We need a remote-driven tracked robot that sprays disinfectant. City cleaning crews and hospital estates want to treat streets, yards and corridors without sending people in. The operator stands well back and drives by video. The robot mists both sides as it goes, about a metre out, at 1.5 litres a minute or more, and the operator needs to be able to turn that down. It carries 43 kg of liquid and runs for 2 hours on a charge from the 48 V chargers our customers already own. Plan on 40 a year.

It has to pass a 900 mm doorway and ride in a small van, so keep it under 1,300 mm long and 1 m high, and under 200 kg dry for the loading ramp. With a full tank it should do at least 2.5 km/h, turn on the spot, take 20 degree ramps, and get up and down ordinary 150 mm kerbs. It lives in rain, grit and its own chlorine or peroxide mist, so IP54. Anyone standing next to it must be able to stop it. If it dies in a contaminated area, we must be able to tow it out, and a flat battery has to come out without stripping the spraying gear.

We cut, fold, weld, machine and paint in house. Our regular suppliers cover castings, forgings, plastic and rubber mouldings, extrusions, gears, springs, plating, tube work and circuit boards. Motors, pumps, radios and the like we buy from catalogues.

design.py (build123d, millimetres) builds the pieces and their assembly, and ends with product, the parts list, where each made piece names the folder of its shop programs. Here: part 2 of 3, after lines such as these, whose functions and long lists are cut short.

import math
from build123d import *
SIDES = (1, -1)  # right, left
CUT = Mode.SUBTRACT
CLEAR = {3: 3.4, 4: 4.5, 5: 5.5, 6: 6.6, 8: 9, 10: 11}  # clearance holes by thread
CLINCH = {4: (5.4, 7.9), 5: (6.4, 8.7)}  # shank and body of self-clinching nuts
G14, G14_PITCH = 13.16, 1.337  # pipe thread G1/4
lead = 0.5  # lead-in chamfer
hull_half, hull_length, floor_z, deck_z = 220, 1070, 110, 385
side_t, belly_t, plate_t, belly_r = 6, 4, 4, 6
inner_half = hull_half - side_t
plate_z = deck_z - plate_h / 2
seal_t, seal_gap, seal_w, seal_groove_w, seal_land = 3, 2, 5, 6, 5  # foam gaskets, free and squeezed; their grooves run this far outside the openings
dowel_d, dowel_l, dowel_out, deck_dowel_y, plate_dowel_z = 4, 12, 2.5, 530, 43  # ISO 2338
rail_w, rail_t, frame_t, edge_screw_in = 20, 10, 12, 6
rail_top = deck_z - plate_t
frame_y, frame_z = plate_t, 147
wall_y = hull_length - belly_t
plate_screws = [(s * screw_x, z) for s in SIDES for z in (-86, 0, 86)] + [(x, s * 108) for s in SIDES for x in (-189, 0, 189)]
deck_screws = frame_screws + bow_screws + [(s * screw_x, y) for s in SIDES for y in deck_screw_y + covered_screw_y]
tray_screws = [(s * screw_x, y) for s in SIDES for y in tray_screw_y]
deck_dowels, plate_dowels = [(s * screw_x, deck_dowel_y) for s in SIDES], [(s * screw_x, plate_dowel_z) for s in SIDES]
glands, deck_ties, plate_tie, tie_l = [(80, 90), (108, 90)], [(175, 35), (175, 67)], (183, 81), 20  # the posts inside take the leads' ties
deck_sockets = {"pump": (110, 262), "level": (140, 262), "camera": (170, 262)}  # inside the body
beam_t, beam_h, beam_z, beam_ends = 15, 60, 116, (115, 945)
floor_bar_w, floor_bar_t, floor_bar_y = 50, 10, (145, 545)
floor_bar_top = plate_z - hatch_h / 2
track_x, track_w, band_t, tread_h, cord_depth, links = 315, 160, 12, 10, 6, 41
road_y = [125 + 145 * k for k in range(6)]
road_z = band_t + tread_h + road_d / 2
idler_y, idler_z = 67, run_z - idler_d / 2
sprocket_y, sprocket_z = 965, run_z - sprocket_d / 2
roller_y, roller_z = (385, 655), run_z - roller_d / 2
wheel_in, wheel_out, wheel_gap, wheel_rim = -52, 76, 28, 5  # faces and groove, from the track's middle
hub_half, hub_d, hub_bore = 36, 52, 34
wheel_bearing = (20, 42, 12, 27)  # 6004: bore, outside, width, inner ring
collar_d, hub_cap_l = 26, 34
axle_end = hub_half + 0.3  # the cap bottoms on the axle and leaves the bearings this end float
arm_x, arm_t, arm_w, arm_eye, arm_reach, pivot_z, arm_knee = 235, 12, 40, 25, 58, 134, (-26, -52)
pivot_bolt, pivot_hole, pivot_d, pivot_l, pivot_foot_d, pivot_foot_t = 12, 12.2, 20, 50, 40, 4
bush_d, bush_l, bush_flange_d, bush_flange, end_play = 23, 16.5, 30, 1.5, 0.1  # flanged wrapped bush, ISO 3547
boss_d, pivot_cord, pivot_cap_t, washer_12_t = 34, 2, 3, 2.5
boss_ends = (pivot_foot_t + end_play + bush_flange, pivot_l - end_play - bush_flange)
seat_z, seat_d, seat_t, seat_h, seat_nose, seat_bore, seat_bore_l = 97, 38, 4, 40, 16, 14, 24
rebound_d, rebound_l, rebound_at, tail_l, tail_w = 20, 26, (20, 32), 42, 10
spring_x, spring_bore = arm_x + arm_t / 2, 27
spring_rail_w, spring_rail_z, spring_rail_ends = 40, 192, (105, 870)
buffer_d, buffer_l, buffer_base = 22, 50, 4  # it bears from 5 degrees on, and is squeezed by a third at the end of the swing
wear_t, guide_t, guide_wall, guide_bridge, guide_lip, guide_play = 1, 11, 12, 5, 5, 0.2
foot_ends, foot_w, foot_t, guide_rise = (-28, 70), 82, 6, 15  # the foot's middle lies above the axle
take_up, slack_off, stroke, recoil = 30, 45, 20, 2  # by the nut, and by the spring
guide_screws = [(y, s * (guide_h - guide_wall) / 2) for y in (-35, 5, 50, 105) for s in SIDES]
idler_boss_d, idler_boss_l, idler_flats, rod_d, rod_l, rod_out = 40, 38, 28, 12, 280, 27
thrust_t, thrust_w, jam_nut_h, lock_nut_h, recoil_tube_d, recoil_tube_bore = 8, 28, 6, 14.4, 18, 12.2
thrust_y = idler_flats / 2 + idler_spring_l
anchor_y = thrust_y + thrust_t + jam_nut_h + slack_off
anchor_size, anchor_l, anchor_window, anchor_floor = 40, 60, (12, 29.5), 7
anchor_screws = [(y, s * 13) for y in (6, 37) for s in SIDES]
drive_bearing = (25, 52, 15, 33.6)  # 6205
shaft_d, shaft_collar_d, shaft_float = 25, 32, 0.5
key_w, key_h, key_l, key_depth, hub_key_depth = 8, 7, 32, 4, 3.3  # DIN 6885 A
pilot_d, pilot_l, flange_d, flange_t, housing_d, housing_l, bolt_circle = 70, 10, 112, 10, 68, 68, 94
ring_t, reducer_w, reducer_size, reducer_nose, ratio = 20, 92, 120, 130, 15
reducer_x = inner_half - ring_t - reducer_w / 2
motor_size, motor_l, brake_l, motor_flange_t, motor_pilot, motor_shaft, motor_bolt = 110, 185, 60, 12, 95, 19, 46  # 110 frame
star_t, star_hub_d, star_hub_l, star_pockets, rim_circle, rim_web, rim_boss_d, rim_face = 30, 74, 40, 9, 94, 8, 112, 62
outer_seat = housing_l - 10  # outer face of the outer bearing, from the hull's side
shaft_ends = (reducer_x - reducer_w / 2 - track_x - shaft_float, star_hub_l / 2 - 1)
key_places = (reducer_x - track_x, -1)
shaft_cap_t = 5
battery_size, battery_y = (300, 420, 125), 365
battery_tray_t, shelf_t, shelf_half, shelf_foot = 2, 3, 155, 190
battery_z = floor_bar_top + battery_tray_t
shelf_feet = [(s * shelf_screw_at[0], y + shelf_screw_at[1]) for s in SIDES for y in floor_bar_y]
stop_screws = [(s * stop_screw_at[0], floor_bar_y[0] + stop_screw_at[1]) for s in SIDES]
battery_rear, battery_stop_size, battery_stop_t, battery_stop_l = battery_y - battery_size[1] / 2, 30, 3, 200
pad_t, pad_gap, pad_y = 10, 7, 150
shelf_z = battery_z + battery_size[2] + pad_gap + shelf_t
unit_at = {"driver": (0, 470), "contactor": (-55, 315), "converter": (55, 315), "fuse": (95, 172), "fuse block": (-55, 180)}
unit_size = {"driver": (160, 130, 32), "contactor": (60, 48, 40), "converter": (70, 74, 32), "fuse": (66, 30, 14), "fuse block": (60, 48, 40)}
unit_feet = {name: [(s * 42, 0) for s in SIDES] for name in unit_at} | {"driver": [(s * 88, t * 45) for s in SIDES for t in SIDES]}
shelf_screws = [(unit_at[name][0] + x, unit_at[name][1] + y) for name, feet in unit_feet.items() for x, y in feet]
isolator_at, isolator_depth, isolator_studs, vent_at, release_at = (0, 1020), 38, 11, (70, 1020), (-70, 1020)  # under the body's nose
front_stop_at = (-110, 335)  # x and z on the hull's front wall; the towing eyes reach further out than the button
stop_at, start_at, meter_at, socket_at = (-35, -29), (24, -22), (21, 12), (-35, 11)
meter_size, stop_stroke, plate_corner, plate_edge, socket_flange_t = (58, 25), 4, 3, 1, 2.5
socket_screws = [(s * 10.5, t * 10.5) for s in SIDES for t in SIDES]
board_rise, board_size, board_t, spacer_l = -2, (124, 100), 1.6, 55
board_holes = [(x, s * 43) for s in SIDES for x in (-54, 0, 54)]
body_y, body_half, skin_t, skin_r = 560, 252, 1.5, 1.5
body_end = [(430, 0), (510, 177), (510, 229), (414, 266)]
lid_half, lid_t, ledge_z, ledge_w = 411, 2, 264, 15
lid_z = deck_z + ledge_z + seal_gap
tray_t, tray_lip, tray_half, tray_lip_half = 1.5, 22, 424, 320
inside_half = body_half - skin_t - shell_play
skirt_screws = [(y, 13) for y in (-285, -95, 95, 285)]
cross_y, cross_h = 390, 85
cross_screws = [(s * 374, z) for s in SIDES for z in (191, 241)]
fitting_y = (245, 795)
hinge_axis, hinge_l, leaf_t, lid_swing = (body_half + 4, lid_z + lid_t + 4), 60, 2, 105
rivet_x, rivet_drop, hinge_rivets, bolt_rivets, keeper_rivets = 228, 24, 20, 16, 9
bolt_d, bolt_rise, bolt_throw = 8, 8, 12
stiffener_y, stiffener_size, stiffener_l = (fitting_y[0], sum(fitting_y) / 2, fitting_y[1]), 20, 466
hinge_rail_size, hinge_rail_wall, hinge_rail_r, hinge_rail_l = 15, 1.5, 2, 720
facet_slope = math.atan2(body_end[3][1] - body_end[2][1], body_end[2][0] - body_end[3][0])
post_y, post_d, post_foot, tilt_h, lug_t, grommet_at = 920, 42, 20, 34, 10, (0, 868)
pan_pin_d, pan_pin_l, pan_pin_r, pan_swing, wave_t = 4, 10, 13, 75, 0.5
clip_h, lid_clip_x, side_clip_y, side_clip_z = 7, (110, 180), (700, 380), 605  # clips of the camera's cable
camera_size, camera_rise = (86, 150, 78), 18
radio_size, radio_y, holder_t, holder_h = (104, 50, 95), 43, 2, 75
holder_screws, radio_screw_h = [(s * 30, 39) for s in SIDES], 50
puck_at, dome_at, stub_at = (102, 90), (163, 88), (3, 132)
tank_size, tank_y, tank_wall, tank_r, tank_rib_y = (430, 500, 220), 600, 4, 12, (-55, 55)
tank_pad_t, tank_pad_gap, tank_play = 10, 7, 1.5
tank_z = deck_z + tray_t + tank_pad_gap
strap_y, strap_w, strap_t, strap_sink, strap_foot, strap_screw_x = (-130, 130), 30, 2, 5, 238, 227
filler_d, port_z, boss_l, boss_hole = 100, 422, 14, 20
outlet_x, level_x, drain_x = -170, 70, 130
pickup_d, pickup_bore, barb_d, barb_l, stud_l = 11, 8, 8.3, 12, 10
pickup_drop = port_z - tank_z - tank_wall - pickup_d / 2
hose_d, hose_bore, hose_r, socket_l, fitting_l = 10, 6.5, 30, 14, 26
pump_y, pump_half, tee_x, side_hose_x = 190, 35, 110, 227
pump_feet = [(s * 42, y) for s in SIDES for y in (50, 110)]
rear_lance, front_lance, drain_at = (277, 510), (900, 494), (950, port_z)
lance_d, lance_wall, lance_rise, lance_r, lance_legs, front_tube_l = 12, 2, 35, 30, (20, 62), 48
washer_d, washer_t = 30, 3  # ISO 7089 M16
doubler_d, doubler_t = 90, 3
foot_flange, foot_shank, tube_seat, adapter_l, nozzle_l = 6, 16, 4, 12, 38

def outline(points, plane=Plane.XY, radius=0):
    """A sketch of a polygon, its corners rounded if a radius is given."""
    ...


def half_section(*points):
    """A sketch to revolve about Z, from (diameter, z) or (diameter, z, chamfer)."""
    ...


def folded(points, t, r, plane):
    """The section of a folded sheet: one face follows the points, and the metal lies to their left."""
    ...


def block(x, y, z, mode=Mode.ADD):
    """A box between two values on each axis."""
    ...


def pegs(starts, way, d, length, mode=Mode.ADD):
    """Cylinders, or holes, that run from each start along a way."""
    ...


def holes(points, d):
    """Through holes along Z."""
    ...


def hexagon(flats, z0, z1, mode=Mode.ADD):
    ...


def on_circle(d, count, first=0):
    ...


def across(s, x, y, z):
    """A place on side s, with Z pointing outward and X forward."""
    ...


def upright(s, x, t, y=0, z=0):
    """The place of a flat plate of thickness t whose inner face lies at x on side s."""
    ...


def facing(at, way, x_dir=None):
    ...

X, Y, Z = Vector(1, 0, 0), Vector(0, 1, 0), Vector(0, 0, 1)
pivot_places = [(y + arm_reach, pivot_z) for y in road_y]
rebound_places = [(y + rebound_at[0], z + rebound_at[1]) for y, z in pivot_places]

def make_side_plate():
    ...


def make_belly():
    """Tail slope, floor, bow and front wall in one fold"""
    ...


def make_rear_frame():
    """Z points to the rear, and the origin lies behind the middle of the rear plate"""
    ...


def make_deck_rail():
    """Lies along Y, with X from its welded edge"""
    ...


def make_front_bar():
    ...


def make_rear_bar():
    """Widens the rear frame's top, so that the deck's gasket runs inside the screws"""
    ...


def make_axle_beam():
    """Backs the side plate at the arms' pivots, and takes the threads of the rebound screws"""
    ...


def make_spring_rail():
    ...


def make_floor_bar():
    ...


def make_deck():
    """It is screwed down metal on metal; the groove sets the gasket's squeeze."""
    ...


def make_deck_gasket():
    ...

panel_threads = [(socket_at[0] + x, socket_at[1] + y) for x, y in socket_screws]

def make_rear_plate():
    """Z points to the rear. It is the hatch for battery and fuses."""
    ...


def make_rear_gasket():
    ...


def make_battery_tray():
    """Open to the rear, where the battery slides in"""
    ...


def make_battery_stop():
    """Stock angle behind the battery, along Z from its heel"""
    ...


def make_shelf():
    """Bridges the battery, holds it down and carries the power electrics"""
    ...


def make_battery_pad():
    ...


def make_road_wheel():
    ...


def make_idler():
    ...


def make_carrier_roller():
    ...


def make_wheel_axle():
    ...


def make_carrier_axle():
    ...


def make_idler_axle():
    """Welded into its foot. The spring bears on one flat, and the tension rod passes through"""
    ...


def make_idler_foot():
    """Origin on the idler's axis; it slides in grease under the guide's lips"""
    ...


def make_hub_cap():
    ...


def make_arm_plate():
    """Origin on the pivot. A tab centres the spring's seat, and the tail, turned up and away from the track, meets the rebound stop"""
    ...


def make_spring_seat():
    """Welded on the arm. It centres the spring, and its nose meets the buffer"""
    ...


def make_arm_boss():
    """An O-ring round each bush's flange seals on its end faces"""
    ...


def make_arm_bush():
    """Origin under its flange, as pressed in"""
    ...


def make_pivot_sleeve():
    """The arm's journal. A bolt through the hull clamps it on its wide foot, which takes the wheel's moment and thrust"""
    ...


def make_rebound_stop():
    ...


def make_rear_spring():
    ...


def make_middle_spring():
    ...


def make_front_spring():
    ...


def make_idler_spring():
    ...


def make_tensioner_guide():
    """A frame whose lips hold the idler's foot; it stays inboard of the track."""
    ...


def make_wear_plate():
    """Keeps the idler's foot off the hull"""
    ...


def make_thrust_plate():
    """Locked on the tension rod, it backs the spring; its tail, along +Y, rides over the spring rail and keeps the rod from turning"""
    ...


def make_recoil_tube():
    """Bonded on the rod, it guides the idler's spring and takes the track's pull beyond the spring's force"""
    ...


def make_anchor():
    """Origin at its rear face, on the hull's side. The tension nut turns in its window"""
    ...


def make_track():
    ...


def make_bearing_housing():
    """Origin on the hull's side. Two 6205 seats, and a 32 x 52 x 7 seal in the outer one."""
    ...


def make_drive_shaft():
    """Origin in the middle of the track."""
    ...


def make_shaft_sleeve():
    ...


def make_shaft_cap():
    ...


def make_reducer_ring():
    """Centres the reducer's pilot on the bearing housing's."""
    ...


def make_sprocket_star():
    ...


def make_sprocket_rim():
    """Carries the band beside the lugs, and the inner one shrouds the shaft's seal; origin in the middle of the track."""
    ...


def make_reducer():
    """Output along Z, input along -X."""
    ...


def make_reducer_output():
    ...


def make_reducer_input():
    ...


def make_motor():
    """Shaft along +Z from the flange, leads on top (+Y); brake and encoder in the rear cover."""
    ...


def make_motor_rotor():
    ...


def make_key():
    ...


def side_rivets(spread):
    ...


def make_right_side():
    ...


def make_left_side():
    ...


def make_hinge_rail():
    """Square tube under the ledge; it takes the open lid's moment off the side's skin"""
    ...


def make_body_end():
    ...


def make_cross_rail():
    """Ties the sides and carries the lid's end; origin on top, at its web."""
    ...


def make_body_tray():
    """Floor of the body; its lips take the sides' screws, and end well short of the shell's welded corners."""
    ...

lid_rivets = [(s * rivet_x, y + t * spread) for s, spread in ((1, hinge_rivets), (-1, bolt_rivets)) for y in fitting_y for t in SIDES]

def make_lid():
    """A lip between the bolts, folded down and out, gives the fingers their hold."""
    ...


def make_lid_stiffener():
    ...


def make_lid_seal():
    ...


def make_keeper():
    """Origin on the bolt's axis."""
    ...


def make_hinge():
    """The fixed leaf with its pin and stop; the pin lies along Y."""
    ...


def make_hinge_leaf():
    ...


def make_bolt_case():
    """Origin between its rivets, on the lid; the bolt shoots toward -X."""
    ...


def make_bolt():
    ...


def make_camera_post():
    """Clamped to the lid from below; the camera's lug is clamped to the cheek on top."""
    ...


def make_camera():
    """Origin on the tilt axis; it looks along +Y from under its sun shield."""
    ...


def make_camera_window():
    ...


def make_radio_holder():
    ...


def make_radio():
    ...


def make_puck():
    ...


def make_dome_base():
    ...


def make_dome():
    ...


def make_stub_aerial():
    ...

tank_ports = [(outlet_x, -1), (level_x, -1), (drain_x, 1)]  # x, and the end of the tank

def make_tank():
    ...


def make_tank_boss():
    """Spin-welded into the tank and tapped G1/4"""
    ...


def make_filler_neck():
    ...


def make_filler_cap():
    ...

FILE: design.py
def make_tank_strap():
    inside, under = tank_size[0] / 2 + tank_play, tank_pad_gap + tank_size[2] - strap_sink
    with BuildPart() as part:
        extrude(folded([(-strap_foot, 0), (-inside, 0), (-inside, under), (inside, under), (inside, 0), (strap_foot, 0)], strap_t, 2, Plane.XZ), strap_w / 2, both=True)
        holes([(s * strap_screw_x, 0) for s in SIDES], CLEAR[5])
    return part.part


def make_tank_pad():
    with BuildPart() as part:
        extrude(outline([(-190, -30), (190, -30), (190, 30), (-190, 30)], radius=5), tank_pad_t, dir=Z)
    return part.part


def push_in(ways, length=fitting_l):
    """Legs from the origin, each with a push-in socket for 10 mm tube."""
    for way in ways:
        pegs([(0, 0, 0)], way, 16, length)
    for way in ways:
        pegs([(0, 0, 0)], way, hose_bore, length, CUT)
        pegs([way * length], -way, hose_d, socket_l, CUT)


def make_tee():
    with BuildPart() as part:
        push_in([X, -X, -Z])
    return part.part


stud_reach = body_half + washer_t - foot_shank - side_hose_x


def stud_fitting(ways):
    """A push-in fitting on an M10 x 1 stud along +Z"""
    with BuildPart() as part:
        pegs([(0, 0, -8)], Z, 16.5, 14)
        hexagon(14, 6, stud_reach)
        pegs([(0, 0, stud_reach)], Z, 10, 7)
        push_in(ways)
        pegs([(0, 0, -2)], Z, 6, stud_reach + 9, CUT)
    return part.part


def make_drain_union():
    with BuildPart() as part:
        hexagon(17, 0, 6)
        pegs([(0, 0, 0)], -Z, G14, stud_l)
        pegs([(0, 0, -stud_l)], -Z, barb_d, barb_l)
        push_in([Z])
        holes([(0, 0)], hose_bore)
    return part.part


valve_l = 28  # from the boss to the ball


def make_valve():
    """Origin in the ball; its stud points along +Y."""
    with BuildPart() as part:
        Box(24, 26, 24)
        pegs([(0, 0, 0)], Y, 19, valve_l)
        pegs([(0, valve_l, 0)], Y, G14, stud_l)
        pegs([(0, valve_l + stud_l, 0)], Y, barb_d, barb_l)
        push_in([-Y], 30)
        pegs([(0, 0, 0)], Y, hose_bore, valve_l + stud_l + barb_l, CUT)
        Cylinder(7.5, 16, mode=CUT)
        pegs([(0, 0, 0)], Z, 6, 12, CUT)
        block((4, 9), (-9, -4), (12, 17))
    return part.part


def make_valve_ball():
    with BuildPart() as part:
        Cylinder(7.45, 15.9)
        pegs([(0, 0, 0)], Z, 5.9, 19)
        block((-4, 4), (-30, 8), (13, 19))
        pegs([(0, -10, 0)], Y, hose_bore, 20, CUT)
    return part.part


def make_pickup():
    """Pushed on the tail of valve or drain union, and fed in through the boss from outside; its weighted end sinks to the tank's floor"""
    return tube([(0, 0, 0), (0, 0, 30), (0, -pickup_drop, 70), (0, -pickup_drop, 100)], pickup_d, pickup_bore, hose_r)


def make_level_switch():
    with BuildPart() as part:
        hexagon(19, 0, 8)
        pegs([(0, 0, 8)], Z, 12, 10)
        revolve(half_section((0, 0), (G14, 0), (G14, -12), (9, -12), (9, -22), (0, -27)), Axis.Z)
    return part.part


strainer_l = 70


def make_strainer():
    """Origin at the shoulder of its stud, which points along +X"""
    with BuildPart() as part:
        pegs([(0, 0, 0)], -X, 20, strainer_l)
        pegs([(0, 0, 0)], X, G14, 10)
        pegs([(-30, 0, -14)], Z, 40, 66)
        fillet(part.faces().sort_by(Axis.Z)[-1].edges(), 8)
        pegs([(-30, 0, -8)], Z, 32, 52, CUT)
        pegs([(10, 0, 0)], -X, hose_bore, strainer_l + 10, CUT)
        pegs([(-strainer_l, 0, 0)], X, hose_d, socket_l, CUT)
    return part.part


pump_foot_h, pump_outlet = 10, 55


def make_pump():
    """Origin on the tray under its head, which passes the liquid along +X"""
    port = port_z - deck_z - tray_t
    with BuildPart() as part:
        block((-pump_half, pump_half), (-25, 25), (10, 78))
        fillet(part.edges().filter_by(Axis.Y), 10)
        pegs([(0, 25, 44)], Y, 62, 110)
        pegs([(0, -25, 44)], -Y, 36, 22)
        block((-42, 42), (38, 122), (5, 9))
        block((-15, 15), (38, 122), (9, 18))
        pegs([(x, y, 0) for x, y in pump_feet], Z, 18, pump_foot_h)
        pegs([(0, 0, port)], X, 18, pump_outlet)
        holes(pump_feet, CLEAR[5])
        pegs([(-pump_half, 0, port)], X, hose_bore, pump_half + pump_outlet, CUT)
        pegs([(-pump_half, 0, port)], X, G14, 12, CUT)
        pegs([(pump_outlet, 0, port)], -X, hose_d, socket_l, CUT)
    return part.part


def tube(points, d, bore, r):
    with BuildPart() as part:
        with BuildLine() as path:
            FilletPolyline(*points, radius=r)
        with BuildSketch(Plane(points[0], z_dir=Vector(points[1]) - Vector(points[0]))):
            Circle(d / 2)
            Circle(bore / 2, mode=CUT)
        sweep(path=path.line)
    return part.part


def hose(*points, r=hose_r):
    return tube(points, hose_d, hose_bore, r)


hose_stop = fitting_l - socket_l  # from a fitting's centre to the end of its tube
tank_rear, tank_front = tank_y - tank_size[1] / 2, tank_y + tank_size[1] / 2
valve_y = tank_rear - boss_l - valve_l
drain_reach = 34  # of the coupling, inside the body's side


def make_suction_hose():
    return hose((outlet_x, valve_y - 30 + socket_l, 0), (outlet_x, pump_y, 0), (socket_l - pump_half - strainer_l, pump_y, 0))


def make_pressure_hose():
    return hose((pump_outlet - socket_l, 0, port_z), (tee_x, 0, port_z), (tee_x, 0, rear_lance[1] - hose_stop))


def branch_hose(s):
    return hose((tee_x + s * hose_stop, pump_y, 0), (s * side_hose_x, pump_y, 0), (s * side_hose_x, rear_lance[0] - hose_stop, 0))


def make_side_hose():
    (y0, z0), (y1, z1) = rear_lance, front_lance
    return hose((0, y0 + hose_stop, z0), (0, y0 + 100, z0), (0, y1 - 100, z1), (0, y1 - hose_stop, z1), r=600)


def make_drain_hose():
    return hose((drain_x, tank_front + boss_l + hose_stop, 0), (drain_x, drain_at[0], 0), (body_half - drain_reach + socket_l, drain_at[0], 0))


def make_drain_coupling():
    with BuildPart() as part:
        revolve(half_section((0, 2), (hose_bore, 2), (hose_bore, socket_l - drain_reach), (hose_d, socket_l - drain_reach), (hose_d, -drain_reach), (15, -drain_reach), (15, -14), (16, -14), (16, 0), (24, 0), (24, 6), (20, 6), (20, 14), (23, 14), (23, 42, 2), (12, 42), (12, 30), (0, 30)), Axis.Z)
    return part.part


def make_lance_foot():
    """An M16 x 1.5 stud through the body's side, tapped M10 x 1 for its fitting."""
    bore = lance_d - 2 * lance_wall
    with BuildPart() as part:
        revolve(half_section((10, -foot_shank), (16, -foot_shank, 1), (16, -3), (13.7, -3), (13.7, 0), (22, 0), (22, foot_flange, 1.5), (lance_d + 0.1, foot_flange), (lance_d + 0.1, foot_flange - tube_seat), (bore, foot_flange - tube_seat), (bore, 11.5 - foot_shank), (9, 11.5 - foot_shank), (9, 10 - foot_shank), (10, 10 - foot_shank)), Axis.Z)
    return part.part


def make_lance_doubler():
    """Spot welded inside the body's side, it spreads a knock on the lance"""
    with BuildPart() as part:
        pegs([(0, 0, 0)], Z, doubler_d, doubler_t)
        holes([(0, 0)], 16.5)
    return part.part


lance_knee = lance_legs[0] + lance_r * math.tan(math.radians(lance_rise / 2))
lance_tip = Pos(0, 0, lance_knee) * Rot(-lance_rise, 0, 0) * Pos(0, 0, lance_knee - lance_legs[0] + lance_legs[1])


def make_rear_lance():
    return tube([(0, 0, 0), (0, 0, lance_knee), lance_tip.position], lance_d, lance_d - 2 * lance_wall, lance_r)


def make_front_lance():
    with BuildPart() as part:
        pegs([(0, 0, 0)], Z, lance_d, front_tube_l)
        holes([(0, 0)], lance_d - 2 * lance_wall)
    return part.part


def make_nozzle_adapter():
    """Origin at the tube's end; G1/4 for the nozzle."""
    bore, shoulder = lance_d - 2 * lance_wall, adapter_l - tube_seat
    with BuildPart() as part:
        revolve(half_section((lance_d + 0.1, -tube_seat), (16, -tube_seat, 1), (16, shoulder), (11, shoulder), (11, shoulder + 2.5), (G14, shoulder + 2.5), (G14, shoulder + 11, 1), (bore, shoulder + 11), (bore, 0), (lance_d + 0.1, 0)), Axis.Z)
    return part.part


def make_nozzle():
    with BuildPart() as part:
        revolve(half_section((0, 0), (16, 0), (16, 20), (10, 28), (7, nozzle_l, 1), (0, nozzle_l)), Axis.Z)
        hexagon(17, 0, 12)
        revolve(half_section((0, 0), (G14, 0), (G14, 13), (7, 13), (5, 28), (1.2, nozzle_l - 2), (1.2, nozzle_l), (0, nozzle_l)), Axis.Z, mode=CUT)
    return part.part


# ---------------------------------------------------------------- electrics

def make_control_board():
    with BuildPart() as part:
        with BuildSketch():
            Rectangle(*board_size)
        extrude(amount=board_t)
        holes(board_holes, 3.2)
    return part.part


foot_t_unit = 3  # mounting flanges of the bought units
# Each kind of plug has a size of its own, a key and a latch
plug_sizes = {"battery": (44, 18), "charge": (16, 8), "phase": (28, 12), "encoder": (20, 8), "bus": (10, 6), "coil": (8, 7), "converter": (30, 9), "fuse": (14, 10)}
plug_l, shroud_l, shroud_t, socket_h, battery_socket_h = 20, 10, 1.5, 16, 70
stud_h, palm_t, barrel_d, barrel_end = 14, 1.5, 9, 27  # M6 terminal studs and their ring lugs
unit_studs = {name: [(s * 15, 0, unit_size[name][2]) for s in SIDES] for name in ("contactor", "fuse", "fuse block")} | {"driver": [(s * 40, -75, unit_size["contactor"][2]) for s in SIDES]}


def on_face(size, end, x, z=socket_h):
    """A place on the front (1) or rear (-1) face of a unit, with Z pointing out and Y up."""
    return facing((x, end * size[1] / 2, z), Y * end, -X * end)


unit_sockets = {
    "battery": {"battery": [on_face(battery_size, -1, 120, battery_socket_h)], "charge": [on_face(battery_size, -1, -105, battery_socket_h)]},
    "driver": {"phase": [on_face(unit_size["driver"], 1, s * 30) for s in SIDES], "encoder": [on_face(unit_size["driver"], 1, s * 62) for s in SIDES], "bus": [on_face(unit_size["driver"], -1, 0)]},
    "contactor": {"coil": [on_face(unit_size["contactor"], -1, 15, 28)]},
    "converter": {"converter": [on_face(unit_size["converter"], -1, -15)]},
    "fuse block": {"fuse": [on_face(unit_size["fuse block"], 1, -15)]}}


def plug_body(kind, length, mode=Mode.ADD):
    """A plug's housing, with its key below and its latch above."""
    w, h = plug_sizes[kind]
    block((-w / 2, w / 2), (-h / 2, h / 2), (0, length), mode)
    block((w / 4 - 1, w / 4 + 1), (-h / 2 - 0.8, -h / 2), (0, length), mode)
    extrude(outline([(h / 2, 3), (h / 2 + 0.4, 6), (h / 2, 6)], Plane.YZ), 2, both=True, mode=mode)


def plug(kind):
    with BuildPart() as part:
        plug_body(kind, plug_l)
    return part.part


def shroud(kind):
    w, h = (size / 2 + shroud_t for size in plug_sizes[kind])
    with BuildPart() as part:
        block((-w, w), (-h, h), (0, shroud_l))
        plug_body(kind, shroud_l, CUT)
    return part.part


def connections(name):
    """A unit's sockets and studs."""
    for kind, places in unit_sockets.get(name, {}).items():
        for place in places:
            add(place * shroud(kind))
    if name in unit_studs:
        pegs(unit_studs[name], Z, 6, stud_h)


def make_battery():
    w, l, h = battery_size
    with BuildPart() as part:
        block((-w / 2, w / 2), (-l / 2, l / 2), (0, h))
        fillet(part.edges(), 5)
        block((-55, 55), (-l / 2 - 34, -l / 2), (85, 100))
        block((-45, 45), (-l / 2 - 26, -l / 2), (85, 100), CUT)
        connections("battery")
    return part.part


def flanged_unit(name, flange):
    """A boxed unit on a mounting flange"""
    size = unit_size[name]
    with BuildPart() as part:
        block((-size[0] / 2, size[0] / 2), (-size[1] / 2, size[1] / 2), (0, size[2]))
        fillet(part.edges().filter_by(Axis.Z), 3)
        block((-flange[0] / 2, flange[0] / 2), (-flange[1] / 2, flange[1] / 2), (0, foot_t_unit))
        holes(unit_feet[name], CLEAR[4])
        for x, y, z in unit_studs.get(name, []):
            block((x - 10, x + 10), (y - 10, y + 10), (0, z))
        connections(name)
    return part.part


def make_driver():
    case = flanged_unit("driver", (190, 130))
    with BuildPart() as part:
        add(case)
        with GridLocations(14, 0, 11, 1):
            block((-1.5, 1.5), (-60, 60), (32, 50))
    return part.part


def make_fuse_block():
    """Its two blade fuses face the hatch."""
    case, rear = flanged_unit("fuse block", (96, 24)), -unit_size["fuse block"][1] / 2
    with BuildPart() as part:
        add(case)
        with GridLocations(30, 0, 2, 1):
            block((-9.5, 9.5), (rear - 8, rear), (22, 27))
    return part.part


def make_cable_lug():
    with BuildPart() as part:
        pegs([(0, 0, 0)], Z, 12, palm_t)
        block((0, 14), (-3, 3), (0, palm_t))
        pegs([(11, 0, barrel_d / 2)], X, barrel_d - 0.4, barrel_end - 11)
        holes([(0, 0)], 6.4)
    return part.part


deck_plug_z, deck_plug_h, deck_cap_h, deck_socket_drop = 5, 42, 22, 12
deck_poles = {"pump": 4, "level": 3, "camera": 8, "release": 2}


def deck_socket(poles):
    """A keyed round socket that screws into the deck"""
    with BuildPart() as part:
        revolve(half_section((0, -deck_socket_drop), (12, -deck_socket_drop), (12, -8), (16, -8, lead), (16, 0), (14, 0), (14, 15, lead), (10, 15), (10, 8), (0, 8)), Axis.Z)
        hexagon(19, 0, 3)
        block((4, 5.5), (-0.8, 0.8), (8, 15))
        pegs([(x, y, 8) for x, y in on_circle(6, poles)], -Z, 1.2, 5, CUT)
    return part.part


def deck_plug(top):
    """A plug with its coupling ring, or a blind cap"""
    with BuildPart() as part:
        revolve(half_section((14, deck_plug_z), (19, deck_plug_z, lead), (19, 18, lead), (16, 18), (14, top, lead), (0, top), (0, 15), (14, 15)), Axis.Z)
    return part.part


def make_stop_switch():
    """Z points out of the panel, as on the other panel parts."""
    with BuildPart() as part:
        revolve(half_section((0, -38), (20, -38), (20, -16), (22, -16), (22, 0), (28, 0), (28, 4, 1), (14.2, 4), (14.2, -10), (0, -10)), Axis.Z)
    return part.part


def make_stop_button():
    under = 4 + stop_stroke
    with BuildPart() as part:
        revolve(half_section((0, -5), (14, -5), (14, under), (29, under), (29, under + 9), (0, under + 9)), Axis.Z)
        fillet(part.faces().sort_by(Axis.Z)[-1].edges(), 5)
    return part.part


def make_start_button():
    with BuildPart() as part:
        revolve(half_section((0, -32), (14, -32), (14, -16), (16, -16), (16, 0), (19, 0), (19, 2.5, 1), (13, 2.5), (13, 1.5), (12, 1.5), (12, 3.5, 0.5), (0, 3.5)), Axis.Z)
    return part.part


def make_charge_socket():
    with BuildPart() as part:
        with BuildSketch():
            RectangleRounded(29, 29, 4)
        extrude(amount=socket_flange_t)
        holes(socket_screws, CLEAR[3])
        revolve(half_section((0, -24), (14, -24), (14, -14), (16, -14), (16, 0), (22, 0), (22, 6, 1), (0, 6)), Axis.Z)
    return part.part


def make_meter():
    w, h = meter_size
    with BuildPart() as part:
        block((-w / 2 - 2, w / 2 + 2), (-h / 2 - 2, h / 2 + 2), (0, 3))
        block((4 - w / 2, w / 2 - 4), (2 - h / 2, h / 2 - 2), (2, 3), CUT)
        block((-w / 2, w / 2), (-h / 2, h / 2), (-22, 0))
        for s in SIDES:
            extrude(outline([(s * w / 2, -plate_t), (s * (w / 2 + 0.8), -plate_t), (s * w / 2, -plate_t - 5)], Plane.XZ), 4, both=True)
            block((s * (w / 2 - 3), s * (w / 2 - 1.2)), (-h / 2, h / 2), (-22, -0.5), CUT)
    return part.part


def make_isolator():
    """Origin under the deck: its neck and key stand up through it, and two M6 studs point down"""
    with BuildPart() as part:
        revolve(half_section((0, -isolator_depth), (46, -isolator_depth, 3), (46, 0, 1), (22, 0), (22, 14, 1), (0, 14)), Axis.Z)
        block((-10, 10), (-3, 3), (14, 32))
        pegs([(s * isolator_studs, 0, -isolator_depth) for s in SIDES], -Z, 6, stud_h)
    return part.part


def make_vent():
    with BuildPart() as part:
        hexagon(19, 0, 7)
        pegs([(0, 0, 0)], -Z, 16, 8)
    return part.part


# ---------------------------------------------------------------- standard parts

def cap_screw(d, length):
    head = {4: 7, 6: 10, 8: 13, 12: 18}[d]
    with BuildPart() as part:
        revolve(half_section((0, -length), (d, -length, lead), (d, 0), (head, 0), (head, d, d / 10), (0, d)), Axis.Z)
        hexagon({4: 3, 6: 5, 8: 6, 12: 10}[d], d * 0.45, d, CUT)
    return part.part


def button_screw(d, length):
    head, high, key = {3: (5.7, 1.65, 2), 5: (9.5, 2.75, 3), 6: (10.5, 3.3, 4), 8: (14, 4.4, 5)}[d]
    with BuildPart() as part:
        revolve(half_section((0, -length), (d, -length, d / 10), (d, 0), (head, 0), (head, 0.15 * high), (0.82 * head, 0.62 * high), (1.25 * key, high), (0, high)), Axis.Z)
        hexagon(key, 0.4 * high, high, CUT)
    return part.part


def make_tension_rod():
    with BuildPart() as part:
        revolve(half_section((0, -rod_l), (rod_d, -rod_l, lead), (rod_d, 0), (0, 0)), Axis.Z)
        hexagon(18, 0, 7.5)
    return part.part


def make_tension_nut():
    with BuildPart() as part:
        hexagon(18, 0, 10.8)
        revolve(half_section((0, 10.8), (16.9, 10.8), (16.9, lock_nut_h, 1.2), (0, lock_nut_h)), Axis.Z)
        holes([(0, 0)], rod_d)
    return part.part


def make_terminal_nut():
    with BuildPart() as part:
        revolve(half_section((0, 0), (14.2, 0), (14.2, 1.1), (10, 2), (0, 2)), Axis.Z)
        hexagon(10, 0, 6)
        holes([(0, 0)], 6)
    return part.part


def make_dowel():
    with BuildPart() as part:
        revolve(half_section((0, 0), (dowel_d, 0, 0.4), (dowel_d, dowel_l, 0.4), (0, dowel_l)), Axis.Z)
    return part.part


def make_pivot_seal():
    with BuildPart() as part:
        Torus((bush_flange_d + pivot_cord) / 2, pivot_cord / 2)
    return part.part


def nut(d, flats, high):
    with BuildPart() as part:
        hexagon(flats, 0, high)
        holes([(0, 0)], d)
    return part.part


def ring(bore, outside, width):
    with BuildPart() as part:
        pegs([(0, 0, 0)], Z, outside, width)
        if bore:
            holes([(0, 0)], bore)
    return part.part


def clinch_nut(d):
    shank, body = CLINCH[d]
    with BuildPart() as part:
        revolve(half_section((d, -0.9), (shank, -0.9), (shank, 0), (body, 0), (body, 2), (d, 2)), Axis.Z)
    return part.part


def rivet(grip):
    with BuildPart() as part:
        revolve(half_section((0, -grip - 2.4), (4, -grip - 1.9), (7, -grip), (4, -grip), (4, 0), (7, 0), (4, 1.9), (0, 2.4)), Axis.Z)
    return part.part


def make_gland():
    with BuildPart() as part:
        revolve(half_section((0, -8), (16, -8), (16, 0), (15.2, 0), (15.2, 5.5), (21.2, 5.5), (21.2, 19), (15.2, 25), (0, 25)), Axis.Z)
        hexagon(19, 0, 3.5)
        holes([(0, 0)], 8)
    return part.part


def make_grommet():
    with BuildPart() as part:
        revolve(half_section((6.5, -2), (13, -2, 0.8), (13, 0), (12, 0), (12, lid_t), (17, lid_t), (17, lid_t + 2, 1), (6.5, lid_t + 2)), Axis.Z)
    return part.part


def make_cable_clip():
    """The cable runs along X"""
    with BuildPart() as part:
        block((-8, 8), (-8, 8), (0, 1.5))
        block((-4, 4), (-2, 2), (1.5, clip_h))
        pegs([(-4, 0, clip_h)], X, 8, 8)
        pegs([(-4, 0, clip_h)], X, 5, 8, CUT)
    return part.part


def make_buffer():
    """Its base centres the spring's upper end."""
    base = spring_bore - 1
    with BuildPart() as part:
        revolve(half_section((0, -buffer_l), (buffer_d, -buffer_l, 2), (buffer_d, -buffer_base), (base, -buffer_base, 1), (base, 0), (6, 0), (6, rail_t), (0, rail_t)), Axis.Z)
    return part.part


if __name__ == "__main__":
    arms = [(s, y) for s in SIDES for y in road_y]
    rollers = [(s, y) for s in SIDES for y in roller_y]
    hubs = [across(s, track_x, y, road_z) for s, y in arms] + [across(s, track_x, idler_y, idler_z) for s in SIDES] + [across(s, track_x, y, roller_z) for s, y in rollers]
    road_hubs, idler_hubs, roller_hubs = hubs[:len(arms)], hubs[len(arms):len(arms) + 2], hubs[len(arms) + 2:]
    wheel_seats = [hub * Pos(0, 0, z) for hub in hubs for z in (-hub_half, hub_half - wheel_bearing[2])]
    pivots = [across(s, hull_half, y + arm_reach, pivot_z) for s, y in arms]
    bush_ends = [place * end for place in pivots for end in (Pos(0, 0, boss_ends[0]), Pos(0, 0, boss_ends[1]) * Rot(180, 0, 0))]
    rebounds = [across(s, hull_half, *at) for s in SIDES for at in rebound_places]
    seats = [Pos(s * spring_x, y, seat_z) for s, y in arms]
    spring_kinds = (["rear"] + ["middle"] * (len(road_y) - 2) + ["front"]) * 2
    guides = [across(s, hull_half, idler_y, idler_z + guide_rise) for s in SIDES]
    anchors = [across(s, hull_half, idler_y + anchor_y, idler_z) for s in SIDES]
    rods = [facing((s * (hull_half + rod_out), idler_y, idler_z), Y, X) for s in SIDES]
    housings = [across(s, hull_half, sprocket_y, sprocket_z) for s in SIDES]
    sprockets = [across(s, track_x, sprocket_y, sprocket_z) for s in SIDES]
    rims = [place * turn for place in sprockets for turn in (Rot(0, 0, 0), Rot(180, 0, 0))]
    drive_seats = [place * Pos(0, 0, z) for place in housings for z in (-pilot_l, outer_seat - drive_bearing[2])]
    shaft_caps = [place * end for place in sprockets for end in (Pos(0, 0, shaft_ends[0]) * Rot(180, 0, 0), Pos(0, 0, star_hub_l / 2))]
    reducers = [across(s, reducer_x, sprocket_y, sprocket_z) for s in SIDES]
    motors = [facing((s * reducer_x, sprocket_y - reducer_nose, sprocket_z), Y, -X) for s in SIDES]
    panel = facing((0, 0, plate_z), -Y, X)
    board = facing((0, plate_t + spacer_l, plate_z + board_rise), Y, -X)
    isolator = Pos(*isolator_at, deck_z - plate_t)
    stop_places = [panel * Pos(stop_at), facing((front_stop_at[0], hull_length, front_stop_at[1]), Y, -X)]  # rear, front
    body = Pos(0, body_y, deck_z)
    tray_top, lid_top = deck_z + tray_t, lid_z + lid_t
    tank = Pos(0, tank_y, tank_z)
    bosses = [facing((x, tank_y + end * tank_size[1] / 2, port_z), Y * end) for x, end in tank_ports]
    lances = [facing((s * (body_half + washer_t), y, z), X * s, Y * s) for y, z in (rear_lance, front_lance) for s in SIDES]
    tubes = [place * Pos(0, 0, foot_flange - tube_seat) for place in lances]
    tips = [place * lance_tip for place in tubes[:2]] + [place * Pos(0, 0, front_tube_l) for place in tubes[2:]]
    doublers = [place * Pos(0, 0, -washer_t - skin_t - doubler_t) for place in lances]
    side_screws = [(s, body_y + y, deck_z + z) for points in (skirt_screws, cross_screws) for s in SIDES for y, z in points]
    strap_screws = [(s * strap_screw_x, tank_y + y) for y in strap_y for s in SIDES]
    tilt_at = (0, post_y, lid_top + tilt_h)
    radio = Pos(0, radio_y, deck_z + holder_t)
    flip = Rot(180, 0, 0)
    tie_posts = [Pos(*at, rail_top) * flip for at in deck_ties] + [panel * Pos(*plate_tie, -plate_t) * flip]
    unit = {name: Pos(*at, shelf_z) for name, at in unit_at.items()} | {"battery": Pos(0, battery_y, battery_z)}
    plugs = {kind: [unit[name] * place for place in places] for name, kinds in unit_sockets.items() for kind, places in kinds.items()}
    deck_socket_at = {name: Pos(*at, deck_z) for name, at in deck_sockets.items()} | {"release": Pos(*release_at, deck_z)}
    terminals = {  # each stud, and the ways in which its lugs point, from the lowest up
        "fuse out": (unit["fuse"] * Pos(unit_studs["fuse"][1]), [90]), "fuse in": (unit["fuse"] * Pos(unit_studs["fuse"][0]), [-90]),
        "contactor in": (unit["contactor"] * Pos(unit_studs["contactor"][1]), [90, -90]), "contactor out": (unit["contactor"] * Pos(unit_studs["contactor"][0]), [90, -90]),
        "converter fuse": (unit["fuse block"] * Pos(unit_studs["fuse block"][1]), [90]), "pump fuse": (unit["fuse block"] * Pos(unit_studs["fuse block"][0]), [90]),
        "driver plus": (unit["driver"] * Pos(unit_studs["driver"][1]), [-90]), "driver minus": (unit["driver"] * Pos(unit_studs["driver"][0]), [-90, 0]),
        "isolator in": (isolator * Pos(isolator_studs, 0, -isolator_depth) * flip, [90]), "isolator out": (isolator * Pos(-isolator_studs, 0, -isolator_depth) * flip, [90])}
    lugs = {(name, k): place * Pos(0, 0, k * palm_t) * Rot(0, 0, way) for name, (place, ways) in terminals.items() for k, way in enumerate(ways)}

    def on_facet(x, y):
        """A place on the sloping top of the body's rear end."""
        return Pos(x, y, deck_z + body_end[2][1] + (y - body_y + body_end[2][0]) * math.tan(facet_slope)) * Rot(math.degrees(facet_slope), 0, 0)

    def copies(piece, places):
        return [place * piece for place in places]

    assembly = Compound(children=[
        Pos(0, 0, floor_z) * make_belly(),  # Belly-1
        *copies(make_side_plate(), [upright(s, inner_half, side_t) for s in SIDES]),  # Side plate
        panel * Pos(0, 0, -frame_y) * make_rear_frame(),  # Rear frame-1
        *copies(make_deck_rail(), [Pos(s * inner_half, 0, rail_top - rail_t / 2) * Rot(0, 90 - 90 * s, 0) for s in SIDES]),  # Deck rail
        Pos(0, wall_y - rail_w / 2, rail_top - rail_t / 2) * make_front_bar(),  # Front bar-1
        Pos(0, frame_y + frame_t + rail_t / 2, rail_top - rail_t / 2) * make_rear_bar(),  # Rear bar-1
        *copies(make_axle_beam(), [upright(s, inner_half - beam_t, beam_t) for s in SIDES]),  # Axle beam
        *copies(make_spring_rail(), [Pos(s * hull_half, 0, spring_rail_z + rail_t / 2) * Rot(0, 90 - 90 * s, 0) for s in SIDES]),  # Spring rail
        *copies(make_floor_bar(), [Pos(0, y, floor_bar_top - floor_bar_t / 2) for y in floor_bar_y]),  # Floor bar
        *copies(make_dowel(), [Pos(*at, rail_top + dowel_out - dowel_l) for at in deck_dowels] + [panel * Pos(*at, dowel_out - plate_t - dowel_l) for at in plate_dowels]),  # Dowel
        Pos(0, 0, rail_top + seal_gap - seal_t) * make_deck_gasket(),  # Deck gasket-1
        Pos(0, 0, rail_top) * make_deck(),  # Deck-1
        *copies(button_screw(6, 16), [Pos(x, y, deck_z) for x, y in deck_screws]),  # Deck screw
        *copies(make_gland(), [Pos(x, y, deck_z) for x, y in glands]),  # Gland
        panel * Pos(0, 0, seal_gap - seal_t - plate_t) * make_rear_gasket(),  # Rear gasket-1
        panel * make_rear_plate(),  # Rear plate-1
        *copies(button_screw(6, 12), [panel * Pos(at) for at in plate_screws]),  # Plate screw
        *copies(nut(3, 5.5, tie_l), tie_posts),  # Tie post
        *copies(button_screw(3, 10), [place * Pos(0, 0, -plate_t) * flip for place in tie_posts]),  # Tie screw

        *copies(make_rebound_stop(), rebounds),  # Rebound stop
        *copies(button_screw(8, 45), [place * Pos(0, 0, rebound_l) for place in rebounds]),  # Rebound screw
        *copies(make_buffer(), [Pos(s * spring_x, y, spring_rail_z) for s, y in arms]),  # Bump buffer
        *copies(make_rear_spring(), [place for place, kind in zip(seats, spring_kinds) if kind == "rear"]),  # Rear spring
        *copies(make_middle_spring(), [place for place, kind in zip(seats, spring_kinds) if kind == "middle"]),  # Middle spring
        *copies(make_front_spring(), [place for place, kind in zip(seats, spring_kinds) if kind == "front"]),  # Front spring
        *copies(make_arm_plate(), [upright(s, arm_x, arm_t, *at) for s in SIDES for at in pivot_places]),  # Arm plate
        *copies(make_spring_seat(), seats),  # Spring seat
        *copies(make_arm_boss(), pivots),  # Arm boss
        *copies(make_arm_bush(), bush_ends),  # Arm bush
        *copies(make_pivot_seal(), [place * Pos(0, 0, -(bush_flange + end_play) / 2) for place in bush_ends]),  # Pivot seal
        *copies(make_pivot_sleeve(), pivots),  # Pivot sleeve
        *copies(ring(13, 37, pivot_cap_t), [place * Pos(0, 0, pivot_l) for place in pivots]),  # Pivot cap
        *copies(cap_screw(pivot_bolt, 90), [place * Pos(0, 0, pivot_l + pivot_cap_t) for place in pivots]),  # Pivot screw
        *copies(ring(13, 24, washer_12_t), [place * flip * Pos(0, 0, side_t + beam_t) for place in pivots]),  # Pivot washer
        *copies(nut(pivot_bolt, 18, 10.8), [place * flip * Pos(0, 0, side_t + beam_t + washer_12_t) for place in pivots]),  # Pivot nut
        *copies(make_wheel_axle(), road_hubs),  # Wheel axle
        *copies(make_road_wheel(), road_hubs),  # Road wheel
        *copies(make_wear_plate(), guides),  # Wear plate
        *copies(make_tensioner_guide(), [place * Pos(0, 0, wear_t) for place in guides]),  # Tensioner guide
        *copies(cap_screw(6, 16), [place * Pos(y, z, -side_t) * flip for place in guides for y, z in guide_screws]),  # Guide screw
        *copies(make_idler_foot(), [upright(s, hull_half + wear_t, foot_t, idler_y, idler_z) for s in SIDES]),  # Idler foot
        *copies(make_idler_axle(), idler_hubs),  # Idler axle
        *copies(make_tension_rod(), [place * flip * Pos(0, 0, idler_flats / 2 + stroke) for place in rods]),  # Tension rod
        *copies(make_idler_spring(), [place * Pos(0, 0, idler_flats / 2) for place in rods]),  # Idler spring
        *copies(make_recoil_tube(), [place * Pos(0, 0, idler_flats / 2 + recoil) for place in rods]),  # Recoil tube
        *copies(make_thrust_plate(), [place * Pos(0, 0, thrust_y) for place in rods]),  # Thrust plate

        *copies(nut(rod_d, 18, jam_nut_h), [place * Pos(0, 0, thrust_y + thrust_t) for place in rods]),  # Jam nut
        *copies(make_anchor(), anchors),  # Anchor
        *copies(cap_screw(6, 20), [place * Pos(y, z, -side_t) * flip for place in anchors for y, z in anchor_screws]),  # Anchor screw
        *copies(ring(13, 24, washer_12_t), [place * Pos(0, 0, anchor_y + anchor_window[1] - washer_12_t) for place in rods]),  # Tension washer
        *copies(make_tension_nut(), [place * Pos(0, 0, anchor_y + anchor_window[1] - washer_12_t) * flip for place in rods]),  # Tension nut
        *copies(make_idler(), idler_hubs),  # Idler
        *copies(make_carrier_axle(), roller_hubs),  # Carrier axle
        *copies(make_shaft_cap(), [across(s, inner_half, y, roller_z) * flip for s, y in rollers]),  # Carrier cap
        *copies(button_screw(8, 20), [across(s, inner_half - shaft_cap_t, y, roller_z) * flip for s, y in rollers]),  # Carrier screw
        *copies(make_carrier_roller(), roller_hubs),  # Carrier roller
        *copies(ring(wheel_bearing[0], wheel_bearing[3], wheel_bearing[2]), wheel_seats),  # Wheel bearing inner ring
        *copies(ring(wheel_bearing[3] + 0.2, *wheel_bearing[1:3]), wheel_seats),  # Wheel bearing outer ring
        *copies(make_hub_cap(), [hub * Pos(0, 0, axle_end) for hub in hubs]),  # Hub cap
        *copies(cap_screw(8, 50), [hub * Pos(0, 0, axle_end + hub_cap_l) for hub in hubs]),  # Hub screw
        *copies(make_track(), [Plane.YZ.offset(s * track_x).location for s in SIDES]),  # Track

        *copies(make_bearing_housing(), housings),  # Bearing housing
        *copies(cap_screw(8, 50), [place * Pos(x, y, flange_t) for place in housings for x, y in on_circle(bolt_circle, 4, 45)]),  # Housing screw
        *copies(ring(drive_bearing[0], drive_bearing[3], drive_bearing[2]), drive_seats),  # Drive bearing inner ring
        *copies(ring(drive_bearing[3] + 0.2, *drive_bearing[1:3]), drive_seats),  # Drive bearing outer ring
        *copies(ring(shaft_collar_d, drive_bearing[1], 7), [place * Pos(0, 0, outer_seat + 1.5) for place in housings]),  # Shaft seal
        *copies(make_drive_shaft(), sprockets),  # Drive shaft
        *copies(make_key(), [place * Pos(shaft_d / 2 - key_depth, 0, z) for place in sprockets for z in key_places]),  # Key
        *copies(make_shaft_sleeve(), [place * Pos(0, 0, reducer_w / 2) for place in reducers]),  # Shaft sleeve
        *copies(make_shaft_cap(), shaft_caps),  # Shaft cap
        *copies(button_screw(8, 20), [place * Pos(0, 0, shaft_cap_t) for place in shaft_caps]),  # Shaft screw
        *copies(make_sprocket_star(), sprockets),  # Sprocket star
        *copies(make_sprocket_rim(), rims),  # Sprocket rim
        *copies(cap_screw(6, 35), [place * Pos(x, y, wheel_gap + rim_web) for place in rims for x, y in on_circle(rim_circle, 3, 90)]),  # Rim screw
        *copies(make_reducer_ring(), [place * Pos(0, 0, reducer_w / 2) for place in reducers]),  # Reducer ring
        *copies(make_reducer(), reducers),  # Reducer
        *copies(make_reducer_output(), reducers),  # Reducer output
        *copies(make_reducer_input(), [across(1, s * reducer_x, sprocket_y, sprocket_z) for s in SIDES]),  # Reducer input
        *copies(make_motor(), motors),  # Motor
        *copies(make_motor_rotor(), motors),  # Motor rotor
        *copies(cap_screw(8, 25), [place * Pos(s * motor_bolt, t * motor_bolt, -motor_flange_t) * flip for place in motors for s in SIDES for t in SIDES]),  # Motor screw

        Pos(0, battery_y, floor_bar_top) * make_battery_tray(),  # Battery tray-1
        unit["battery"] * make_battery(),  # Battery-1
        facing((0, battery_rear, battery_z), X, -Y) * Rot(180, 0, 0) * make_battery_stop(),  # Battery stop-1
        *copies(make_battery_pad(), [Pos(0, battery_y + t * pad_y, shelf_z - shelf_t - pad_t) for t in SIDES]),  # Battery pad
        Pos(0, battery_y, battery_z) * make_shelf(),  # Shelf-1
        *copies(button_screw(6, 16), [Pos(*at, battery_z + shelf_t) for at in shelf_feet] + [Pos(*at, battery_z + battery_stop_t) for at in stop_screws]),  # Shelf screw
        *copies(clinch_nut(4), [Pos(x, y, shelf_z - shelf_t) * flip for x, y in shelf_screws]),  # Shelf nut
        *copies(cap_screw(4, 10), [Pos(x, y, shelf_z + foot_t_unit) for x, y in shelf_screws]),  # Unit screw
        unit["driver"] * make_driver(),  # Motor driver-1
        unit["contactor"] * flanged_unit("contactor", (96, 24)),  # Contactor-1
        unit["converter"] * flanged_unit("converter", (96, 30)),  # Converter-1
        unit["fuse"] * flanged_unit("fuse", (96, 20)),  # Fuse-1
        unit["fuse block"] * make_fuse_block(),  # Fuse block-1
        *copies(make_cable_lug(), lugs.values()),  # Cable lug
        *copies(make_terminal_nut(), [place * Pos(0, 0, len(ways) * palm_t) for place, ways in terminals.values()]),  # Terminal nut
        *copies(plug("battery"), plugs["battery"]),  # Battery plug
        *copies(plug("charge"), plugs["charge"]),  # Charge plug
        *copies(plug("phase"), plugs["phase"]),  # Phase plug
        *copies(plug("encoder"), plugs["encoder"]),  # Encoder plug
        *copies(plug("bus"), plugs["bus"]),  # Bus plug
        *copies(plug("coil"), plugs["coil"]),  # Coil plug
        *copies(plug("converter"), plugs["converter"]),  # Converter plug
        *copies(plug("fuse"), plugs["fuse"]),  # Fuse plug
        deck_socket_at["pump"] * deck_socket(deck_poles["pump"]),  # Pump socket-1
        deck_socket_at["level"] * deck_socket(deck_poles["level"]),  # Level socket-1
        deck_socket_at["camera"] * deck_socket(deck_poles["camera"]),  # Camera socket-1
        deck_socket_at["release"] * deck_socket(deck_poles["release"]),  # Release socket-1
        deck_socket_at["pump"] * deck_plug(deck_plug_h),  # Pump plug-1
        deck_socket_at["level"] * deck_plug(deck_plug_h),  # Level plug-1
        deck_socket_at["camera"] * deck_plug(deck_plug_h),  # Camera plug-1
        deck_socket_at["release"] * deck_plug(deck_cap_h),  # Release cap-1
        isolator * make_isolator(),  # Isolator-1
        *copies(nut(22, 27, 5), [panel * Pos(*stop_at, -plate_t) * flip, isolator * Pos(0, 0, plate_t), stop_places[1] * Pos(0, 0, -belly_t) * flip]),  # Panel nut M22
        Pos(*vent_at, deck_z) * make_vent(),  # Vent-1
        *copies(make_stop_switch(), stop_places),  # Stop switch
        *copies(make_stop_button(), stop_places),  # Stop button
        panel * Pos(start_at) * make_start_button(),  # Start button-1
        panel * Pos(socket_at) * make_charge_socket(),  # Charge socket-1
        panel * Pos(*start_at, -plate_t) * flip * nut(16, 19, 3),  # Panel nut M16-1
        *copies(button_screw(3, 6), [panel * Pos(*at, socket_flange_t) for at in panel_threads]),  # Socket screw
        panel * Pos(meter_at) * make_meter(),  # Charge meter-1
        *copies(nut(3, 5.5, spacer_l), [board * Pos(x, y, -spacer_l) for x, y in board_holes]),  # Board spacer
        *copies(button_screw(3, 10), [board * Pos(x, y, -spacer_l - plate_t) * flip for x, y in board_holes]),  # Spacer screw
        board * make_control_board(),  # Control board-1
        *copies(button_screw(3, 8), [board * Pos(x, y, board_t) for x, y in board_holes]),  # Board screw

        Pos(0, radio_y, deck_z) * make_radio_holder(),  # Radio holder-1
        *copies(clinch_nut(5), [Pos(x, radio_y + y, deck_z - plate_t) * flip for x, y in holder_screws]),  # Holder nut
        *copies(button_screw(5, 10), [radio * Pos(at) for at in holder_screws] + [across(s, radio_size[0] / 2 + holder_t, radio_y, deck_z + radio_screw_h) for s in SIDES]),  # Radio screw
        radio * make_radio(),  # Radio-1
        on_facet(*puck_at) * make_puck(),  # Satellite aerial-1
        on_facet(*dome_at) * make_dome_base(),  # Network aerial-1
        on_facet(*dome_at) * Pos(0, 0, 11) * make_dome(),  # Network aerial dome-1
        on_facet(*stub_at) * make_stub_aerial(),  # Stub aerial-1

        body * make_body_tray(),  # Body tray-1
        *copies(button_screw(6, 16), [Pos(x, y, tray_top) for x, y in tray_screws]),  # Tray screw
        body * Pos(body_half, 0, 0) * make_right_side(),  # Right side-1
        body * Pos(-body_half, 0, 0) * make_left_side(),  # Left side-1
        body * facing((body_half - skin_t - hinge_rail_size / 2, 0, ledge_z - skin_t - hinge_rail_size / 2), Y, X) * make_hinge_rail(),  # Hinge rail-1
        *copies(make_body_end(), [body * Rot(0, 0, a) for a in (180, 0)]),  # Body end
        *copies(make_cross_rail(), [body * Rot(0, 0, a) * Pos(0, cross_y, ledge_z) for a in (180, 0)]),  # Cross rail
        *copies(clinch_nut(5), [across(s, inside_half - skin_t, y, z) * flip for s, y, z in side_screws]),  # Side nut
        *copies(button_screw(5, 8), [across(s, body_half, y, z) for s, y, z in side_screws]),  # Side screw
        Pos(0, body_y, lid_z - seal_t) * make_lid_seal(),  # Lid seal-1
        Pos(0, body_y, lid_z) * make_lid(),  # Lid-1
        *copies(make_lid_stiffener(), [facing((0, y - stiffener_size / 2, lid_z), -X, Y) for y in stiffener_y]),  # Lid stiffener
        *copies(make_hinge(), [Pos(hinge_axis[0], y, hinge_axis[1]) for y in fitting_y]),  # Hinge
        *copies(make_hinge_leaf(), [Pos(hinge_axis[0], y, hinge_axis[1]) for y in fitting_y]),  # Hinge leaf
        *copies(make_bolt_case(), [Pos(-rivet_x, y, lid_top) for y in fitting_y]),  # Bolt case
        *copies(make_bolt(), [Pos(-rivet_x, y, lid_top) for y in fitting_y]),  # Bolt
        *copies(make_keeper(), [upright(-1, body_half, leaf_t, y, lid_top + bolt_rise) for y in fitting_y]),  # Keeper
        *copies(rivet(lid_t + leaf_t), [Pos(x, y, lid_top + leaf_t) for x, y in lid_rivets]),  # Lid rivet
        *copies(rivet(skin_t + leaf_t), [across(s, body_half + leaf_t, body_y + y, deck_z + z) for s, spread in ((1, hinge_rivets), (-1, keeper_rivets)) for y, z in side_rivets(spread)]),  # Side rivet
        Pos(0, post_y, lid_top) * make_camera_post(),  # Camera post-1
        Pos(0, post_y + pan_pin_r, lid_z - 1) * ring(2.4, pan_pin_d, pan_pin_l),  # Pan pin-1
        Pos(0, post_y, lid_z) * flip * ring(8.4, 16, wave_t),  # Pan washer-1
        Pos(0, post_y, lid_z - wave_t) * flip * button_screw(8, 12),  # Pan screw-1
        Pos(tilt_at) * make_camera(),  # Camera-1
        Pos(tilt_at) * Pos(0, camera_size[1] - 57, camera_rise + camera_size[2] / 2) * make_camera_window(),  # Camera window-1
        across(1, lug_t / 2, *tilt_at[1:]) * ring(6.4, 12, wave_t),  # Tilt washer-1
        across(1, lug_t / 2 + wave_t, *tilt_at[1:]) * cap_screw(6, 20),  # Tilt screw-1
        Pos(*grommet_at, lid_z) * make_grommet(),  # Grommet-1
        *copies(make_cable_clip(), [Pos(x, grommet_at[1], lid_z) * flip for x in lid_clip_x] + [across(1, body_half - skin_t, y, side_clip_z) * flip for y in side_clip_y]),  # Cable clip

        *copies(make_tank_pad(), [Pos(0, tank_y + y, tray_top) for y in strap_y]),  # Tank pad
        tank * make_tank(),  # Tank-1
        *copies(make_tank_boss(), bosses),  # Tank boss
        *copies(make_pickup(), [facing((x, tank_y + end * (tank_size[1] / 2 + boss_l - stud_l), port_z), Y * -end, X * end) for x, end in tank_ports[::2]]),  # Pickup
        tank * Pos(0, 0, tank_size[2]) * make_filler_neck(),  # Filler neck-1
        tank * Pos(0, 0, tank_size[2]) * make_filler_cap(),  # Filler cap-1
        *copies(make_tank_strap(), [Pos(0, tank_y + y, tray_top) for y in strap_y]),  # Tank strap
        *copies(clinch_nut(5), [Pos(x, y, deck_z) * flip for x, y in strap_screws]),  # Strap nut
        *copies(button_screw(5, 8), [Pos(x, y, tray_top + strap_t) for x, y in strap_screws]),  # Strap screw
        Pos(outlet_x, valve_y, port_z) * make_valve(),  # Valve-1
        Pos(outlet_x, valve_y, port_z) * make_valve_ball(),  # Valve ball-1
        bosses[1] * Pos(0, 0, boss_l) * make_level_switch(),  # Level switch-1
        bosses[2] * Pos(0, 0, boss_l) * make_drain_union(),  # Drain union-1
        Pos(0, pump_y, tray_top) * make_pump(),  # Pump-1
        *copies(ring(0, 5, 20), [Pos(x, pump_y + y, deck_z) for x, y in pump_feet]),  # Pump stud
        *copies(nut(5, 8, 6.2), [Pos(x, pump_y + y, tray_top + pump_foot_h) for x, y in pump_feet]),  # Pump nut
        Pos(-pump_half, pump_y, port_z) * make_strainer(),  # Strainer-1
        Pos(tee_x, pump_y, rear_lance[1]) * make_tee(),  # Tee-1
        *copies(stud_fitting([X, -X]), [across(s, side_hose_x, *rear_lance) for s in SIDES]),  # Lance tee
        *copies(stud_fitting([-X]), [across(s, side_hose_x, *front_lance) for s in SIDES]),  # Lance elbow
        Pos(0, 0, port_z) * make_suction_hose(),  # Suction hose-1
        Pos(0, pump_y, 0) * make_pressure_hose(),  # Pressure hose-1
        Pos(0, 0, rear_lance[1]) * branch_hose(1),  # Right hose-1
        Pos(0, 0, rear_lance[1]) * branch_hose(-1),  # Left hose-1
        *copies(make_side_hose(), [Pos(s * side_hose_x, 0, 0) for s in SIDES]),  # Side hose
        Pos(0, 0, port_z) * make_drain_hose(),  # Drain hose-1
        across(1, body_half, *drain_at) * make_drain_coupling(),  # Drain coupling-1
        *copies(nut(16, 24, 8), [place * flip for place in doublers + [across(1, body_half - skin_t, *drain_at)]]),  # Bulkhead nut
        *copies(make_lance_doubler(), doublers),  # Lance doubler
        *copies(ring(17, washer_d, washer_t), [place * Pos(0, 0, -washer_t) for place in lances]),  # Lance washer
        *copies(make_lance_foot(), lances),  # Lance foot
        *copies(make_rear_lance(), tubes[:2]),  # Rear lance
        *copies(make_front_lance(), tubes[2:]),  # Front lance
        *copies(make_nozzle_adapter(), tips),  # Nozzle adapter
        *copies(make_nozzle(), [place * Pos(0, 0, adapter_l - tube_seat) for place in tips]),  # Nozzle
    ])

    BLACK, GREEN = "#2c2f38 paint", "#4d6845 paint"
    AL, AL_SHEET, SHEET, ACID = "aluminium 6061-T6", "aluminium 5052-H32", "steel DC01", "stainless steel 316"

    def made(material, finish, *names, **more):
        return {name: {"folder": name.lower().replace(" ", "_"), "material": material, "finish": finish, **more} for name in names}

    def standard(size, *names, finish="stainless steel"):
        return {name: {"bought": size, "finish": finish} for name in names}

    def bought(name, finish, grams, *threads, **more):
        return {"bought": name, "finish": finish, "grams": grams, **({"threads": list(threads)} if threads else {}), **more}

    def male(d, pitch, start, end):
        return {"male": True, "d": d, "pitch": pitch, "from": list(start), "to": list(end)}

    def female(d, pitch, start, end):
        return {**male(d, pitch, start, end), "male": False}

    def studs(name):
        return [male(6, 1, (x, y, z), (x, y, z + stud_h)) for x, y, z in unit_studs[name]]

    plug_ratings = {"battery": ("2 poles, 120 A", 60), "charge": ("2 poles, 30 A", 6), "phase": ("3 poles, 60 A", 20), "encoder": ("14 poles, 2 A", 5),
                    "bus": ("3 poles, 2 A", 2), "coil": ("2 poles, 5 A", 2), "converter": ("8 poles, 9 A", 8), "fuse": ("2 poles, 13 A", 4)}
    MOTOR = "brushless motor 48 V 1000 W 1500 rpm, 110 frame, with Hall sensors, 2500-line encoder and spring-applied brake 24 V 12 W"
    REDUCER = "right-angle bevel planetary reducer 15:1, 25 mm hollow shaft, 130 Nm rated, 260 Nm peak"
    STOP = "emergency stop switch 22 mm, latching, normally closed, 24 V 10 A, IP65"
    HINGE = "stainless torque hinge 60 mm, 5 Nm, with a stop at 105 degrees"
    BOLT = "stainless barrel bolt 8 mm with detent"
    CAMERA = "bullet IP camera with sun shield, passive PoE 24 V 5 W, IP66"
    VALVE = "ball valve PP, G1/4 with O-ring and hose tail to 10 mm push-in, PTFE seats"
    AERIAL = "4G puck aerial 50 mm with magnet base"
    hoses = {"Suction hose": 8, "Pressure hose": 7, "Right hose": 9, "Left hose": 19, "Side hose": 28, "Drain hose": 8}
    pieces = {
        **made(AL_SHEET, BLACK, "Belly", "Side plate", "Deck", "Rear plate"),
        **made(AL, BLACK, "Rear frame", "Deck rail", "Front bar", "Rear bar", "Axle beam", "Spring rail", "Floor bar"),
        **made("foam", "black rubber", "Deck gasket", "Rear gasket", "Battery pad", "Lid seal", "Tank pad"),
        **made(AL_SHEET, "aluminium", "Battery tray", "Shelf"),
        **made("aluminium 6063-T6", "aluminium", "Battery stop"),
        **made("structural steel S690", "zinc steel", "Arm plate"),
        **made("structural steel S355", "zinc steel", "Arm boss", "Spring seat", "Wheel axle", "Idler axle"),
        **made("wear steel 450 HB", "zinc steel", "Idler foot"),
        **made("spring steel", "zinc steel", "Rear spring", "Middle spring", "Front spring", "Idler spring"),
        **made("stainless steel 420", "stainless steel", "Pivot sleeve", "Drive shaft"),
        **made(AL, "aluminium", "Road wheel", "Idler", "Carrier roller", "Hub cap", "Tensioner guide", "Anchor", "Bearing housing", "Reducer ring", "Camera post"),
        **made(AL, "black anodised aluminium", "Sprocket rim"),
        **made("aluminium 7075-T6", "black anodised aluminium", "Sprocket star"),
        **made("steel C45", "zinc steel", "Carrier axle", "Shaft sleeve", "Shaft cap"),
        **made("steel C45", "zinc steel", "Carrier cap", folder="shaft_cap"),
        **made(SHEET, GREEN, "Body tray", "Right side", "Left side", "Body end", "Cross rail", "Lance doubler", "Radio holder"),
        **made("mild steel S235", GREEN, "Hinge rail"),
        **made(AL_SHEET, GREEN, "Lid"),
        **made("aluminium 6063-T6", GREEN, "Lid stiffener"),
        **made("stainless steel 304", "stainless steel", "Keeper", "Tank strap", "Rebound stop", "Wear plate", "Recoil tube"),
        **made("stainless steel 304", "stainless steel", "Thrust plate", threads=[female(rod_d, 1.75, (0, 0, 0), (0, 0, thrust_t))]),
        **made("HDPE", "white plastic", "Tank", "Tank boss"),
        **made(ACID, "stainless steel", "Rear lance", "Front lance", "Nozzle adapter"),
